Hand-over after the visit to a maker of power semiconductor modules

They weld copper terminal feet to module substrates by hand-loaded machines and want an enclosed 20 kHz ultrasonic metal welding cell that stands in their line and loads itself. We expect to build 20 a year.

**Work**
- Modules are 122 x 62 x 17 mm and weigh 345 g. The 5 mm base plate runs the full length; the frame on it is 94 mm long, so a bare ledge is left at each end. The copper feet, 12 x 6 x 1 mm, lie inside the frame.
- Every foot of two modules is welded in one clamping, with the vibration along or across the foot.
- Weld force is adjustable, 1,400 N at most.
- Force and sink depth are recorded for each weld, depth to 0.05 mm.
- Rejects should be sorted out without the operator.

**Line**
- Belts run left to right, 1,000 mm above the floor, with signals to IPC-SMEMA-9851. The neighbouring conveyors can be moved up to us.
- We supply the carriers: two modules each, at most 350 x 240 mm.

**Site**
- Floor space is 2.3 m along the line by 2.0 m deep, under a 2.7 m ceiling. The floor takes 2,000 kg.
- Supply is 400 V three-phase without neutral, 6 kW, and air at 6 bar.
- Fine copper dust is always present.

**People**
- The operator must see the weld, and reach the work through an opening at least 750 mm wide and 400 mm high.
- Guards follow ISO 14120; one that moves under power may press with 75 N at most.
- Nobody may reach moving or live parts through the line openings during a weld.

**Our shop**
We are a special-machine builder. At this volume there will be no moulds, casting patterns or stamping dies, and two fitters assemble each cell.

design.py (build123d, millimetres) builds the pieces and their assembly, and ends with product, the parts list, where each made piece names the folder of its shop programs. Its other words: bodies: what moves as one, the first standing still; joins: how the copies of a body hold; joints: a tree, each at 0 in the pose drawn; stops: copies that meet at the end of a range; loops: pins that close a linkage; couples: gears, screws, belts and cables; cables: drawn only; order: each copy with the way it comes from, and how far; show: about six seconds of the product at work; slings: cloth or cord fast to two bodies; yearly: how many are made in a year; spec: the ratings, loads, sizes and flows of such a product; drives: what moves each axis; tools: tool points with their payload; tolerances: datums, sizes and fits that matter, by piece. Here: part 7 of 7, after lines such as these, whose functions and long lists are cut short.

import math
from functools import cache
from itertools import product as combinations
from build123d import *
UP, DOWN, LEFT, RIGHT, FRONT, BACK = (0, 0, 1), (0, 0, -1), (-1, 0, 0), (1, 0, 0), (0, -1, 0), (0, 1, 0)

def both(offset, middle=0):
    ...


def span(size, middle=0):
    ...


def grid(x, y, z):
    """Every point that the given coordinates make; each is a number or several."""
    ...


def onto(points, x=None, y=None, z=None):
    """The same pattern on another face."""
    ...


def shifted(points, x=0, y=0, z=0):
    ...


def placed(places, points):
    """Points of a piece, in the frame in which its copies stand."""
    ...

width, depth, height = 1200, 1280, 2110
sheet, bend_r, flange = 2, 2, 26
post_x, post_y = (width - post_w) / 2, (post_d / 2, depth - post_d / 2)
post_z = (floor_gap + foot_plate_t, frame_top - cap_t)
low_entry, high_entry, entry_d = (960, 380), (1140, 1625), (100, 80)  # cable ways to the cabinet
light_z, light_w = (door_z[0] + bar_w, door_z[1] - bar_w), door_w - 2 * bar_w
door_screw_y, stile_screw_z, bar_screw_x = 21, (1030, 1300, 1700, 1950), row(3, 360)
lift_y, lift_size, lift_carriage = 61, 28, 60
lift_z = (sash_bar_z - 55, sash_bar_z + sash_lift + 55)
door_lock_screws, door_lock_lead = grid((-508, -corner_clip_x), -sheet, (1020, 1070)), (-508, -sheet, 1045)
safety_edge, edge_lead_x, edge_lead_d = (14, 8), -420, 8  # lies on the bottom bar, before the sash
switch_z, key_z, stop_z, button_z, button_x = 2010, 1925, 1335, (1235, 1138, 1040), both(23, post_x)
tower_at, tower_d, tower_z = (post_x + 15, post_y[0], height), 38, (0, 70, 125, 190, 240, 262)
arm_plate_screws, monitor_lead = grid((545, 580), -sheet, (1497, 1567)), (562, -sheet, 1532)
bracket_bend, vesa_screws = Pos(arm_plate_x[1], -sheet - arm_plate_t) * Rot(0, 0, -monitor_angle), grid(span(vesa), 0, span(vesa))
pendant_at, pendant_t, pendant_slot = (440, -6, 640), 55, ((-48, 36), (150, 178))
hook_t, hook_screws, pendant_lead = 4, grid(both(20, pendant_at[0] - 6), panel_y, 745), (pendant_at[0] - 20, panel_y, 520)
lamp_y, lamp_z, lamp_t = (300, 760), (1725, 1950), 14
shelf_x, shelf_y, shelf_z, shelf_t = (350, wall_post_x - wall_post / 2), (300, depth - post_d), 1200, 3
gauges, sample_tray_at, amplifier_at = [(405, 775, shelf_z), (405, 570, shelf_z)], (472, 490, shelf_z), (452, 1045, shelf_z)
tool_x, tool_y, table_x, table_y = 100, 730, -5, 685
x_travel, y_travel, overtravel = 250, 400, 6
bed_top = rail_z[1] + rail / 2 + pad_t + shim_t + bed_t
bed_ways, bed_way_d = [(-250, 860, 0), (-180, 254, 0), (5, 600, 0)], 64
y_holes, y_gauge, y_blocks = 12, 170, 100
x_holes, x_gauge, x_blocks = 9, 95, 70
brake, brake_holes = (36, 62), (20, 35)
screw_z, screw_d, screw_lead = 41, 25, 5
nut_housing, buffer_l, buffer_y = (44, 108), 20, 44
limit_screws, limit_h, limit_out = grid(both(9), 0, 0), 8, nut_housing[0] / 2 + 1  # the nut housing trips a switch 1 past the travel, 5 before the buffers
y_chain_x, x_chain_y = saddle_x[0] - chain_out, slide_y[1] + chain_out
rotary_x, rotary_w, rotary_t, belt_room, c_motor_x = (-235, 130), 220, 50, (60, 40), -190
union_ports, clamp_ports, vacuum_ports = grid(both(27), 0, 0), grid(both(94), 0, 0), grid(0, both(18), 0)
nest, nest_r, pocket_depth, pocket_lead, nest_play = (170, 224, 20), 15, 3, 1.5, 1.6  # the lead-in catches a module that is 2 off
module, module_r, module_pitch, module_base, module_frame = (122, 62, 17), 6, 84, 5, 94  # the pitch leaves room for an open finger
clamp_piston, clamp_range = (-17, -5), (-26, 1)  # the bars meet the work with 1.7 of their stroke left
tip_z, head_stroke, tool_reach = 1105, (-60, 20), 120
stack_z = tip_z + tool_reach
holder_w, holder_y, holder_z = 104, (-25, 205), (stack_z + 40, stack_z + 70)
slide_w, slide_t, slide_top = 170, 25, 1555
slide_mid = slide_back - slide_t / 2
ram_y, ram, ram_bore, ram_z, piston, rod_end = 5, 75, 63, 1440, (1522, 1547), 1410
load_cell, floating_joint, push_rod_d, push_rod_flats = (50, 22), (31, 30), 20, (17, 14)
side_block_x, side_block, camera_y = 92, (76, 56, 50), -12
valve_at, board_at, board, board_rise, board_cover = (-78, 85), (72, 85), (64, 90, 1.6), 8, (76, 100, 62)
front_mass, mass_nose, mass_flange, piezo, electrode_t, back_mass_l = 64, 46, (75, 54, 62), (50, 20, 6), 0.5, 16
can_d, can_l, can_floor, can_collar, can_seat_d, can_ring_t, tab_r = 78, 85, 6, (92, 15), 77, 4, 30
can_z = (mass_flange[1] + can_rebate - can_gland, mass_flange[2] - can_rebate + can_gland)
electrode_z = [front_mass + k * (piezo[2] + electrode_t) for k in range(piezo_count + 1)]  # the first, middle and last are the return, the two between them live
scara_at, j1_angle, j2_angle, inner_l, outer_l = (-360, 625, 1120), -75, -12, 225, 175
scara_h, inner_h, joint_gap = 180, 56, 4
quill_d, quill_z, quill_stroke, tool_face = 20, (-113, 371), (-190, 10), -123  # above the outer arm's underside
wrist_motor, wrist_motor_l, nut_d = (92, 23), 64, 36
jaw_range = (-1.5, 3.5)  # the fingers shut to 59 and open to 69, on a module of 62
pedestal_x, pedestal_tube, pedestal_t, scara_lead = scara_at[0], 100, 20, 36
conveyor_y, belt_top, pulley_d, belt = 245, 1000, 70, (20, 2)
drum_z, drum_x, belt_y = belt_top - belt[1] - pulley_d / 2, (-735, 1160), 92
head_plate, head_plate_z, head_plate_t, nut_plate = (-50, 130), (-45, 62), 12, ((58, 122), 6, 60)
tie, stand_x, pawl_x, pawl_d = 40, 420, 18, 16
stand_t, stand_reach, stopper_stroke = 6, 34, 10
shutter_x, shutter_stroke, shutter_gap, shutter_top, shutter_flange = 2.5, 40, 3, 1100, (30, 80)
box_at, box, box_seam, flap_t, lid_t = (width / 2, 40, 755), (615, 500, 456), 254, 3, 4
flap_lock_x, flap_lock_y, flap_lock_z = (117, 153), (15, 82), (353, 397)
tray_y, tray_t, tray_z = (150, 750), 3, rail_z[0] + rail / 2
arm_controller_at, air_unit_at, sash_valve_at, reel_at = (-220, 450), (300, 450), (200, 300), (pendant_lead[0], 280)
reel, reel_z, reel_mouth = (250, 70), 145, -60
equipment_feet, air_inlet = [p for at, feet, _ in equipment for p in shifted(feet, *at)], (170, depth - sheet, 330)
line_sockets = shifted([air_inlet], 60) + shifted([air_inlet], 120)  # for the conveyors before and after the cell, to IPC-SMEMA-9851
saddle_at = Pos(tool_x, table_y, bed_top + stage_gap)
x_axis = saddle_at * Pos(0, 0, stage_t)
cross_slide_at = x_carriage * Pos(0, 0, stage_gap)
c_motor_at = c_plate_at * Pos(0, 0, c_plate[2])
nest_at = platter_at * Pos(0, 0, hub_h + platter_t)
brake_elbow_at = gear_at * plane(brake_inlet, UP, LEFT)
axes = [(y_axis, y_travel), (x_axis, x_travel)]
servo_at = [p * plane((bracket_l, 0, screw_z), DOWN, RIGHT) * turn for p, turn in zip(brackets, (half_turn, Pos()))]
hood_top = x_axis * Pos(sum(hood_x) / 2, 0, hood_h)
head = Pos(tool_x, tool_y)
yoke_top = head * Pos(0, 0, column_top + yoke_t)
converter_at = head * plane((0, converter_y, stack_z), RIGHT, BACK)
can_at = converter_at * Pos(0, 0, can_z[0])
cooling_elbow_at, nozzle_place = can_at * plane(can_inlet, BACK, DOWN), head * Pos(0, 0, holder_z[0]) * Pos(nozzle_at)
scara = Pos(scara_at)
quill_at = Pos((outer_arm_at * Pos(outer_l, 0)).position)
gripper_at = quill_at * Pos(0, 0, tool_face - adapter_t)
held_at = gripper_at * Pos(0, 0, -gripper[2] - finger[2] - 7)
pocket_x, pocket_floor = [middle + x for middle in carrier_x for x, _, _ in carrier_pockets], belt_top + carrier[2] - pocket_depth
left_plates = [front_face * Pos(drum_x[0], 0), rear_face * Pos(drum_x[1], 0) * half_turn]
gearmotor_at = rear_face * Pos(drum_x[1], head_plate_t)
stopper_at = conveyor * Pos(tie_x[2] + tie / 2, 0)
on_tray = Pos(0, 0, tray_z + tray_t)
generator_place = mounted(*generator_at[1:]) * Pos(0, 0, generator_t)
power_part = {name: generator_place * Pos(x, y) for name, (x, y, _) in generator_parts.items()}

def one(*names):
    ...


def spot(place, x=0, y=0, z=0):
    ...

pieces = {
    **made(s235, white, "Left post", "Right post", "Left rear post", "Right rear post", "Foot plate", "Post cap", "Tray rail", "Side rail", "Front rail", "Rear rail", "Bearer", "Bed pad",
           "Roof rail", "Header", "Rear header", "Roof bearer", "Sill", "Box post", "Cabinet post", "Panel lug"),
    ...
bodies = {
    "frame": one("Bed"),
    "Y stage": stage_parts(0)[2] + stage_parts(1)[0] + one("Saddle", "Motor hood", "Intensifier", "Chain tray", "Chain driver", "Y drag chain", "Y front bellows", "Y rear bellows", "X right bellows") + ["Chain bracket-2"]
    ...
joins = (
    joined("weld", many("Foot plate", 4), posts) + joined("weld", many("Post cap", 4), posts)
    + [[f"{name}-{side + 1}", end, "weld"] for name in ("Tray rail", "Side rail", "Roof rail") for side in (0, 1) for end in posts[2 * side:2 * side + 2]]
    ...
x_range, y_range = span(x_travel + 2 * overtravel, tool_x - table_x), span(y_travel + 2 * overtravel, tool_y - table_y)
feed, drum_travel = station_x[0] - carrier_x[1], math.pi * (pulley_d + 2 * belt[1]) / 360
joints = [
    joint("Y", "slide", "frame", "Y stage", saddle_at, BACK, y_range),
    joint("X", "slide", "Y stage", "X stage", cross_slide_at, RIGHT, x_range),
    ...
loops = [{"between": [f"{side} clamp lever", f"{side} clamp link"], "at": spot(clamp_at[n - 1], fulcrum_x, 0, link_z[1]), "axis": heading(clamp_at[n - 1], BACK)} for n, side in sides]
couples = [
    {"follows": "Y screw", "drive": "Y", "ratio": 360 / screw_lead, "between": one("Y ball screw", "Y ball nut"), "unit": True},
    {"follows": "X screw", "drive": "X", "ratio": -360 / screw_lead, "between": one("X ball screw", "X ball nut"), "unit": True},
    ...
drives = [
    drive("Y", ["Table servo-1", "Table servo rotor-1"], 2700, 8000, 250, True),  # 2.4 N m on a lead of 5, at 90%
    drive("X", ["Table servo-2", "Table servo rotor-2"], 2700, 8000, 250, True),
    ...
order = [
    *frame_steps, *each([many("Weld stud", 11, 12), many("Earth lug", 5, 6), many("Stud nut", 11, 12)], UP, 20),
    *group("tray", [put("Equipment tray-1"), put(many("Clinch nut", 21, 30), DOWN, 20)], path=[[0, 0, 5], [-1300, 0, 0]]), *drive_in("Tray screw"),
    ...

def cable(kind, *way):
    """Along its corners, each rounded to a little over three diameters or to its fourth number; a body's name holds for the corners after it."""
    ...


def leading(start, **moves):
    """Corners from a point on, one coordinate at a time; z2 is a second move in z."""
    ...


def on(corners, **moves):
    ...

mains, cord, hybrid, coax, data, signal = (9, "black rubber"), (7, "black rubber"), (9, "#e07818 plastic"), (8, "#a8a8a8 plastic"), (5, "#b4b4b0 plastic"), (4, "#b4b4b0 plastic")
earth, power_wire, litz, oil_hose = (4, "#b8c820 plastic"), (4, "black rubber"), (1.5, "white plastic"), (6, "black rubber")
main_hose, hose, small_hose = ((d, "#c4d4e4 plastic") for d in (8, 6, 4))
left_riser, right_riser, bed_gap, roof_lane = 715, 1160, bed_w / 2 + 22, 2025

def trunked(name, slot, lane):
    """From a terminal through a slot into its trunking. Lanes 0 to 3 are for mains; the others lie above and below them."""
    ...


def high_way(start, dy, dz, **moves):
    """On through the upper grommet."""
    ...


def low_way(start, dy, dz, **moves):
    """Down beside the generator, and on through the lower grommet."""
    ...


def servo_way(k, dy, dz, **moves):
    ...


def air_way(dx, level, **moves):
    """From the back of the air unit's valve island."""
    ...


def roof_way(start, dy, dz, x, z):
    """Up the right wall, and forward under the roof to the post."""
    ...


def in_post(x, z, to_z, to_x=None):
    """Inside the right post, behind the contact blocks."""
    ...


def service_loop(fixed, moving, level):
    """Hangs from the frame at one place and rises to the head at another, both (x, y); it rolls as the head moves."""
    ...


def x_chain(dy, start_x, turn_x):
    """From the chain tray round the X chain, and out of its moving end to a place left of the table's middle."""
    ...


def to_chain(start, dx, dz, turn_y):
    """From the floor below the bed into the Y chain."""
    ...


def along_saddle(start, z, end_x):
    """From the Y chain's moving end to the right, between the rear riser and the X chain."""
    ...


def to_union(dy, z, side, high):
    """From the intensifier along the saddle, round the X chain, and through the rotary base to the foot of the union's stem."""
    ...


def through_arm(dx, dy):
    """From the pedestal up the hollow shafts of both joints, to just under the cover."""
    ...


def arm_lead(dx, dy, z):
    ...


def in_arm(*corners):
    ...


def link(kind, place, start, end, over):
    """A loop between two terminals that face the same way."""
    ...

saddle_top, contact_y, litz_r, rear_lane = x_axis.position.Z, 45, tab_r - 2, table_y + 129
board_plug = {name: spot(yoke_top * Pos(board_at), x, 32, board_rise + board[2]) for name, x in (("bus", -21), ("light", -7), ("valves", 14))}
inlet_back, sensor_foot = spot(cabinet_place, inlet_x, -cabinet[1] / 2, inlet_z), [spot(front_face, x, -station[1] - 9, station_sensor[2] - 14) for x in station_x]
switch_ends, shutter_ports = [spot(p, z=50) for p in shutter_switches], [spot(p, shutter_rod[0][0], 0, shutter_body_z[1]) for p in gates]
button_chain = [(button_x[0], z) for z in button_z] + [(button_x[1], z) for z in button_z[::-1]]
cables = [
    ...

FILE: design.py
    # Generator
    *[link(power_wire, generator_place, start, end, over) for start, end, over in (
        ((5, 100, 90), (-95, -42, 90), 106), ((35, 100, 90), (-95, -88, 90), 112), ((-95, -65, 90), (100, 100, 60), 118), ((120, 100, 60), (45, -30, 105), 120), ((70, -50, 105), (128, -50, 55), 120),
        ((70, -70, 105), (128, -68, 55), 120), ((30, -20, 105), (20, 75, 90), 122), ((5, 125, 90), (-30, 130, 24), 106), ((5, 75, 90), (-30, 80, 24), 106),
        ((-67, 137, 9.6), (-22, -100, 40), 124), ((-22, -120, 40), (-83, -94, 86), 106), ((-67, 74, 9.6), (-22, -20, 40), 100), ((-22, -40, 40), (15, -50, 105), 120))],
    # Right post, monitor, tower and light
    cable(signal, *roof_way(trunked("safety top", -1, 13), -4, -26, 525, roof_lane + 10), (post_x, 150, switch_z), (post_x, contact_y + 1, switch_z)),
    cable(signal, *roof_way(trunked("safety top", 0, 9), 6, -26, 535, roof_lane), (post_x, 170, roof_lane), (post_x, 170, key_z), (post_x, contact_y, key_z)),
    cable(signal, *roof_way(trunked("safety top", 0, 11), 12, -24, 530, roof_lane - 6), (post_x - 10, 160, roof_lane - 6), (post_x - 10, 160, key_z), *in_post(post_x - 10, key_z, stop_z, post_x)),
    cable(signal, *roof_way(trunked("plc top", 1, 13), 18, -21, 524, roof_lane - 6), (post_x - 6, 150, roof_lane - 6), (post_x - 6, 150, key_z - 8), *in_post(post_x - 6, key_z - 8, *button_chain[0][::-1])),
    *[cable(signal, (x, contact_y, z - 4), *in_post(x, z - 4, to_z + 4, to_x)) for (x, z), (to_x, to_z) in zip(button_chain, button_chain[1:])],
    cable(signal, *roof_way(trunked("plc top", 0, 12), 23, -16, 518, roof_lane - 6), (post_x + 8, 140, roof_lane - 6), (post_x + 8, 140, key_z + 4), (post_x + 8, contact_y + 17, key_z + 4),
          (tower_at[0], contact_y + 17, switch_z + 20), (*tower_at[:2], post_z[1] - 20), (*tower_at[:2], height + 40)),
    cable(data, *roof_way(trunked("computer", 3, 4), -22, -14, 508, roof_lane), *leading((monitor_lead[0] - 2, 120, roof_lane), z=monitor_lead[2], y=-16.4), *placed(bracket_bend, grid((0, 65), -9, monitor_lead[2]))),
    cable(signal, *high_way(trunked("strip top", 1, 6), -26, -6, x=shelf_x[1] - lamp_t / 2, z=lamp_z[0] + 100, y=lamp_y[1])),
    # Weld head
    cable(data, *high_way(trunked("strip top", 0, 8), -8, 26, x=board_plug["bus"][0], y=board_plug["bus"][1], z=board_plug["bus"][2])),
    cable(signal, *leading(board_plug["valves"], z=1658, y=900, x=tool_x + valve_at[0] + 12, y2=tool_y + valve_at[1] + 37)),
    cable(signal, *leading(board_plug["light"], z=1664, y=910, x=-44, z2=1307, y2=tool_y + camera_y, x2=tool_x - side_block_x - 36)),
    cable(data, *high_way(trunked("computer", 2, 5), 10, 0, x=-50, z=1500, y=tool_y + camera_y, x2=tool_x - side_block_x - 28)),
    cable(signal, *high_way(trunked("plc top", -1, 7), -16, 14, x=210, y=1040, x2=246, z=1545, y2=tool_y + camera_y - 15, x3=tool_x + side_block_x + side_block[0] / 2)),
    cable(signal, *high_way(trunked("plc top", -2, 9), -16, 20, x=200, y=1020, x2=240, z=1450, y2=880), *service_loop((240, 880), (240, tool_y + slide_mid), 1330),
          *leading(spot(head, slide_w / 2 + 26, slide_mid, 1470), x=240)[::-1]),
    cable(signal, *leading((amplifier_at[0] - 85, amplifier_at[1], 1240), x=262, z=1300, y=830), *service_loop((262, 830), (262, tool_y + ram_y), 1185),
          *leading(spot(head, load_cell[0] / 2, ram_y, holder_z[1] + 11), x=262)[::-1]),
    cable(signal, *high_way(trunked("plc top", 2, 11), 26, -8, x=505, z=1240, y=amplifier_at[1] + 55)),
    cable(coax, *leading(spot(power_part["coil"], 0, -29, 30), z=480, y=high_entry[0] + 20, z2=high_entry[1] + 10, x=tool_x, z3=1500), (tool_x, 1195, 1420), (tool_x, 1195, 1300), (tool_x + 102, 1226, 1200),
          *service_loop((tool_x + 102, 1226), (tool_x, 1165), 980), (tool_x, 1165, stack_z), spot(can_at, z=can_l + 14)),
    *[cable(litz, "head", *placed(can_at, leading((start, 0, can_l - can_floor), z=can_l - 12, x=x, z2=z + electrode_t - can_z[0])))  # the socket's pin, and its shell
      for start, x, z in ((0, litz_r, electrode_z[3]), (-7, -litz_r, electrode_z[4]))],
    *[cable(litz, "head", *placed(converter_at, grid(x, 0, (electrode_z[k] + electrode_t, electrode_z[k + 2])))) for k, x in enumerate((-litz_r, litz_r, -litz_r))],
    cable(main_hose, *air_way(80, 440, y=1090, x=bed_gap, z=750, y2=1170, x2=262, z2=1565, y3=tool_y + camera_y, x3=tool_x + side_block_x + side_block[0] / 2)),
    cable(hose, *leading(spot(head, side_block_x + 20, camera_y + side_block[1] / 2, 1555), y=767, x=252, z=1702, y2=tool_y + valve_at[1], x2=tool_x + valve_at[0] + 36, z2=yoke_top.position.Z + 66)),
    cable(hose, *leading(spot(head, side_block_x + 8, camera_y + side_block[1] / 2, 1555), y=779, x=274, z=1712, y2=tool_y + valve_at[1] + 12, x2=tool_x + valve_at[0] + 12, z2=yoke_top.position.Z + 66)),
    *[cable(hose, *leading(spot(yoke_top * Pos(valve_at), -50, dy, 16), x=-57 - dy / 2, z=z, y=tool_y + 30, x2=tool_x - ram / 2)) for dy, z in ((-12, 1570), (4, 1470), (20, 1450))],
    *[cable(small_hose, *leading(spot(yoke_top * Pos(valve_at), -50, 32, z), x=x), *service_loop((x, tool_y + valve_at[1] + 32), (x, tool_y + 25), 1150), *way[::-1]) for x, z, way in (
        (-74, 10, leading(spot(nozzle_place, 0, 10, -8), y=tool_y + 25, x=-74)), (-82, 22, leading(spot(cooling_elbow_at, 0, -10, -5), x=tool_x - 58, y=tool_y + 25, x2=-82)))],
    # Table
    cable(hybrid, *servo_way(0, 0, 36, x=bed_ways[1][0], y=bed_ways[1][1], z2=bed_top + screw_z, x2=tool_x - 52)),
    cable(hybrid, *along_saddle(to_chain(servo_way(1, -12, 24), 14, 0, 129), saddle_top + screw_z, 396), *leading(spot(servo_at[1], 0, 52, 108), y=table_y + 85, x=432)[::-1]),
    cable(hybrid, *on(to_chain(servo_way(2, 0, 24), -13, 0, x_chain_y + 15), x=-200), *on(x_chain(15, -110, c_motor_x), z=spot(c_motor_at, z=63)[2], y=table_y + 42)),
    cable(hose, *along_saddle(to_chain(air_way(-20, 440, y=800), 5.5, 0, 140), 822, 404), *leading(spot(hood_top, -35, 35, -20), x=404, y=rear_lane)[::-1]),
    cable(signal, *along_saddle(to_chain(low_way(trunked("plc foot", 1, 4), -24, 14), 0, -2.3, 148), 816, 410), *leading(spot(hood_top, -35, 10, -12), x=410, y=rear_lane)[::-1]),
    cable(signal, *on(to_chain(low_way(trunked("plc foot", -1, 5), -30, 8), 0, 2.3, 134), z=802, x=-177, y=table_y + 100),
          *leading(spot(x_axis, -limit_out - x_travel / 2, 7, 6), y=table_y + 63, x=-177)[::-1]),
    cable(signal, *low_way(trunked("plc foot", 0, 6), -24, 2, x=bed_ways[2][0], y=bed_ways[2][1], z=bed_top + 6, y2=tool_y - limit_out - y_travel / 2, x2=tool_x - 7)),
    *[cable(signal, body, *placed(axis, grid(both(travel / 2 + limit_out - 15), 0, 6))) for body, (axis, travel) in zip(("frame", "Y stage"), axes)],
    cable(small_hose, *on(to_chain(air_way(-35, 430, y=790), -5, 2.3, 75), z=757, x=-125, y=table_y, x2=tool_x - y_gauge - brake[1] / 2)),
    cable(small_hose, "Y stage", *leading(spot(saddle_at, brake[1] / 2 - y_gauge, 0, -9), x=0, y=table_y + 32, x2=200, y2=table_y, x3=tool_x + y_gauge - brake[1] / 2)),
    cable(small_hose, *on(to_chain(air_way(-50, 420, y=780), -5, -2.3, x_chain_y + 8), x=-200),
          *on(x_chain(8, -110, -75), z=cross_slide_at.position.Z - 12.5, y=table_y + x_gauge + 27, x=table_x - brake[0] / 2)),
    cable(small_hose, "X stage", *placed(cross_slide_at, [(-15, brake[1] / 2 - x_gauge, -8), *grid(-32, span(nut_housing[1]), -8), (-15, x_gauge - brake[1] / 2, -8)])),
    cable(small_hose, "X stage", *leading(spot(cross_slide_at, brake[0] / 2, -x_gauge - 27, -8), x=table_x + 145, z=brake_elbow_at.position.Z, y=table_y - 70), *leading(spot(brake_elbow_at, 0, -10, -5), y=table_y - 70)[::-1]),
    cable(oil_hose, *to_union(2.5, 811, 0, 60)), cable(small_hose, *to_union(-2.6, 806, 1, 44)), cable(small_hose, *to_union(-6.8, 801, -1, 28)),
    # Loader
    cable(data, *arm_lead(-9, 0, 300), (pedestal_x - 18, scara_at[1], scara_at[2] - 140), spot(scara, -10, 0, -40), spot(scara, -10, 0, 10), spot(scara, -24, 0, 45), spot(scara, -24, 0, scara_h - 112)),
    cable(data, *arm_lead(-3, 3, 315), *through_arm(-3, 3), *in_arm((-40, 0, 140), (-40, 0, 94))),
    cable(data, *arm_lead(3, 3, 330), *through_arm(3, 3), *in_arm((wrist_motor[0], -wrist_motor[1], 140), (wrist_motor[0], -wrist_motor[1], 108))),
    cable(data, *arm_lead(3, -3, 345), *through_arm(3, -3), *in_arm(*leading((132, -20, 140), z=70, y=wrist_motor[1], x=wrist_motor[0] + 20))),
    cable(small_hose, *air_way(-65, 410, y=scara_at[1] - 6, x=pedestal_x - 6), *through_arm(-3, -3), *in_arm((outer_l - 32, -14, 140), (outer_l - 32, -14, 410), (outer_l, 0, 410)), "quill", spot(gripper_at, z=-20)),
    cable(data, *low_way(trunked("safety foot", 0, 7), 22, -30, x=-100, y=arm_controller_at[1] + 130)),
    cable(cord, *onto([pendant_lead], y=pendant_at[1]), *onto([pendant_lead], y=reel_at[1] + reel_mouth)),
    cable(cord, *leading(spot(on_tray * Pos(reel_at), -reel[1] / 2, -25, reel_z), x=arm_controller_at[0] + 150, z=320, y=arm_controller_at[1] - 142)),
    # Conveyor, door and air unit
    cable(data, *low_way(trunked("plc foot", 2, 9), -30, -14, x=bed_gap, y=380, z=640, x2=560, z2=drum_z, x3=660), (660, 410, 850), *leading(spot(gearmotor_at, 0, 28, -140), z=790, x=660)[::-1]),
    cable(signal, *low_way(trunked("plc foot", -2, 11), -20, -24, x=bed_gap - 8, y=sensor_foot[2][1], z=900, x2=sensor_foot[2][0] + 6, z2=sensor_foot[2][2])),
    *[cable(signal, *leading(shifted([start], -6)[0], z=930, x=end[0] + 6, z2=end[2])) for start, end in zip(sensor_foot[1:], sensor_foot)],
    cable(signal, *leading(shifted(sensor_foot, -6)[0], z=950, x=-480), (-560, 105, drum_z - 1), spot(left_plates[0], 100, -head_plate_t - 3, 3)),
    cable(signal, *low_way(trunked("plc foot", -1, 13), 10, -6, x=-bed_gap, y=386, z=640, x2=-560, z2=drum_z, x3=-634, y2=412, z3=1050, x4=drum_x[0] + 84)),
    cable(signal, *low_way(trunked("safety foot", 0, 5), 18, 0, x=door_lock_lead[0], y=94, z=door_lock_lead[2], y2=-sheet)),
    cable(signal, *low_way(trunked("safety foot", 0, 11), -8, -34, x=air_unit_at[0], y=air_unit_at[1] + 35)),
    cable(main_hose, *leading(shifted([air_inlet], y=-16)[0], y=air_unit_at[1] - 5, z=411, x=air_unit_at[0] - 88)),
    cable(small_hose, *air_way(10, 430, y=530, x=bed_ways[1][0] - 15, y2=conveyor_y, z=900, x2=stopper_at.position.X + pawl_x, z2=drum_z - 24)),
    cable(signal, *low_way(trunked("safety foot", 0, 15), -34, -2, x=bed_gap + 8, y=387, z=640, x2=540, z2=drum_z, x3=box_at[0] + sum(flap_lock_x) / 2, y2=420, z3=1120, y3=box_at[1] + flap_lock_y[1])),
    cable(signal, *low_way(trunked("safety foot", 0, 14), -14, -30, x=sash_valve_at[0] - 80, y=sash_valve_at[1], z=300, x2=sash_valve_at[0] - 45)),
    cable(signal, *low_way(trunked("safety foot", -1, 4), 30, 22, x=edge_lead_x, y=81, z=720, y2=door_screw_y, z2=light_z[0])),
    *[cable(signal, *low_way(trunked("safety foot", -1, lane), dy, dz, x=x, y=end[1], z=end[2], x2=end[0])) for end, lane, dy, dz, x in zip(switch_ends, (6, 8), (24, -38), (30, -8), (10 - bed_gap, bed_gap + 14))],
    *[cable(small_hose, *air_way(dx, level, y=520, x=side * (bed_gap - 7), y2=430, z=650, x2=end[0], z2=1250, y3=end[1], z3=end[2])) for end, side, dx, level in zip(shutter_ports, (-1, 1), (-80, 50), (445, 430))],
    *[cable(data, *low_way(trunked("plc foot", 0, lane), dy, dz, x=x, z=z, y=y - 16)) for (x, y, z), lane, dy, dz in zip(line_sockets, (10, 12), (14, 22), (38, 12))],
    cable(hose, *leading(spot(on_tray * Pos(air_unit_at), 24, -30, 136), y=sash_valve_at[1], x=sash_valve_at[0], z=tray_z + tray_t + 74)),
    *[cable(hose, *leading((sash_valve_at[0] + 20 * side, sash_valve_at[1] - 30, z), y=92, x=side * (x + 24), z=1260), (side * x, 100, 1340), (side * x, lift_y, 1390), (side * x, lift_y, lift_z[0]))
      for side in (-1, 1) for x, z in ((462, 315), (472, 300))],
    *[cable(small_hose, *leading((sash_valve_at[0] + 20 * side, sash_valve_at[1] - 30, 285), y=92, x=side * 478, z=1260), (side * 455, 100, 1340), (side * 455, lift_y, 1390), (side * 455, lift_y, lift_z[0])) for side in (-1, 1)],
]


def arm_to(x, y, turn=90):
    """The angles that bring the quill over a point, with the gripper turned from the way it is drawn."""
    dx, dy = x - scara_at[0], y - scara_at[1]
    elbow = math.acos((dx ** 2 + dy ** 2 - inner_l ** 2 - outer_l ** 2) / (2 * inner_l * outer_l))
    shoulder = math.atan2(dy, dx) - math.atan2(outer_l * math.sin(elbow), inner_l + outer_l * math.cos(elbow))
    j1, j2 = math.degrees(shoulder) - j1_angle, math.degrees(elbow) - j2_angle
    return {"J1": round(j1, 2), "J2": round(j2, 2), "J4": round(turn - j1 - j2, 2)}


def table_to(x, y, turn):
    """The table's axes for a place of the platter's middle."""
    return {"X": x - table_x, "Y": y - table_y, "C": turn}


# The nest is loaded at C = 90, where its pockets lie like the carrier's and the arm reaches both.
foot_x, weld_z, load_at = module_frame / 2 - 13, nest_at.position.Z + nest[2] - pocket_depth + module_base + 1 - tip_z, (-20, 600)
over_nest, beside_nest = arm_to(load_at[0] - module_pitch / 2, load_at[1]), arm_to(-200, load_at[1])
show = [
    (0.5, {"conveyor": 200 / drum_travel}), (0.3, {"stopper": stopper_stroke, "conveyor": feed / drum_travel}), (0.3, {"infeed shutter": shutter_stroke, "outfeed shutter": shutter_stroke}),
    (0.6, table_to(tool_x + foot_x, tool_y - module_pitch / 2, 0)), (0.3, {"Z": weld_z}), (0.3, {"Z": head_stroke[1]}),
    (0.6, table_to(tool_x + module_pitch / 2, tool_y - foot_x, 90)), (0.3, {"Z": weld_z}), (0.3, {"Z": head_stroke[1]}),
    (0.6, {**table_to(*load_at, 90), "J3": quill_stroke[1]}), (0.7, {**beside_nest, "right clamp": clamp_range[0], "left clamp": clamp_range[0]}),
    (0.3, over_nest), (0.2, {"J3": -25}), (0.2, {"J3": quill_stroke[1]}), (0.3, beside_nest),
    (0.6, arm_to(pocket_x[3] + feed, conveyor_y)), (0.4, {"J3": pocket_floor - held_at.position.Z}), (0.2, {"front jaw": jaw_range[1], "rear jaw": jaw_range[1]}),
]

product = {
    "name": "Ultrasonic metal welding cell with X-Y-C table and SCARA loader",
    "yearly": 20,
    "pieces": pieces,
    "bodies": bodies,
    "joins": joins,
    "joints": joints,
    "stops": [{"joint": name, "at": at, "between": pair} for name, at, pair in (
        ("Y", y_range[0], ["Nut housing-1", "Buffer-1"]), ("Y", y_range[1], ["Nut housing-1", "Buffer-3"]), ("X", x_range[0], ["Nut housing-2", "Buffer-7"]), ("X", x_range[1], ["Nut housing-2", "Buffer-5"]),
        ("Z", head_stroke[0], one("Stop nut", "Yoke")), ("Z", head_stroke[1], one("Force piston", "Force cylinder")),
        ("J3", quill_stroke[0], one("Quill", "Arm cover")), ("J3", quill_stroke[1], one("Quill", "Spline nut")))],
    "loops": loops,
    "couples": couples,
    "slings": [["Y front bellows-1", "frame", "Y stage"], ["Y rear bellows-1", "frame", "Y stage"], ["X right bellows-1", "Y stage", "X stage"], ["X left bellows-1", "Y stage", "X stage"],
               ["Y drag chain-1", "frame", "Y stage"], ["X drag chain-1", "Y stage", "X stage"]],  # the bellows fold and the chains roll, with length to spare at the buffers
    "drives": drives,
    "tools": [{"on": "Welding tool-1", "at": [tool_x, tool_y, tip_z], "payload_kg": 0},
              {"on": "Nest-1", "at": spot(nest_at, z=nest[2]), "payload_kg": 5},
              {"on": "Quill-1", "at": spot(quill_at, z=tool_face), "payload_kg": 3}],
    "tolerances": {"together": [["Bed", "Y riser"], ["Saddle", "X riser"], ["Bed", "Column foot"]]},  # their dowel holes are drilled and reamed through both at assembly, once aligned
    "cables": cables,
    "order": order,
    "show": [{"move": move, "seconds": seconds} for seconds, move in show],
    "spec": {"grams": 1600000, "volts": 400, "watts": 6000,
             "loads": [{"on": "Nest-1", "newtons": 1400, "way": list(DOWN), "at": spot(nest_at, foot_x, module_pitch / 2, nest[2] - pocket_depth)},
                       {"on": "Welding tool-1", "newtons": 1400, "way": list(UP), "at": [tool_x, tool_y, tip_z]}],
             "flows": [{"of": "oil", "bar": 160, "in": spot(nest_at, *a[:2], 1), "out": spot(nest_at, *b[:2], 1), "bore": 3} for a, b in zip(union_ports, clamp_ports)],
             "mates": [["Monitor bracket-1", "VESA 100"]]},
}
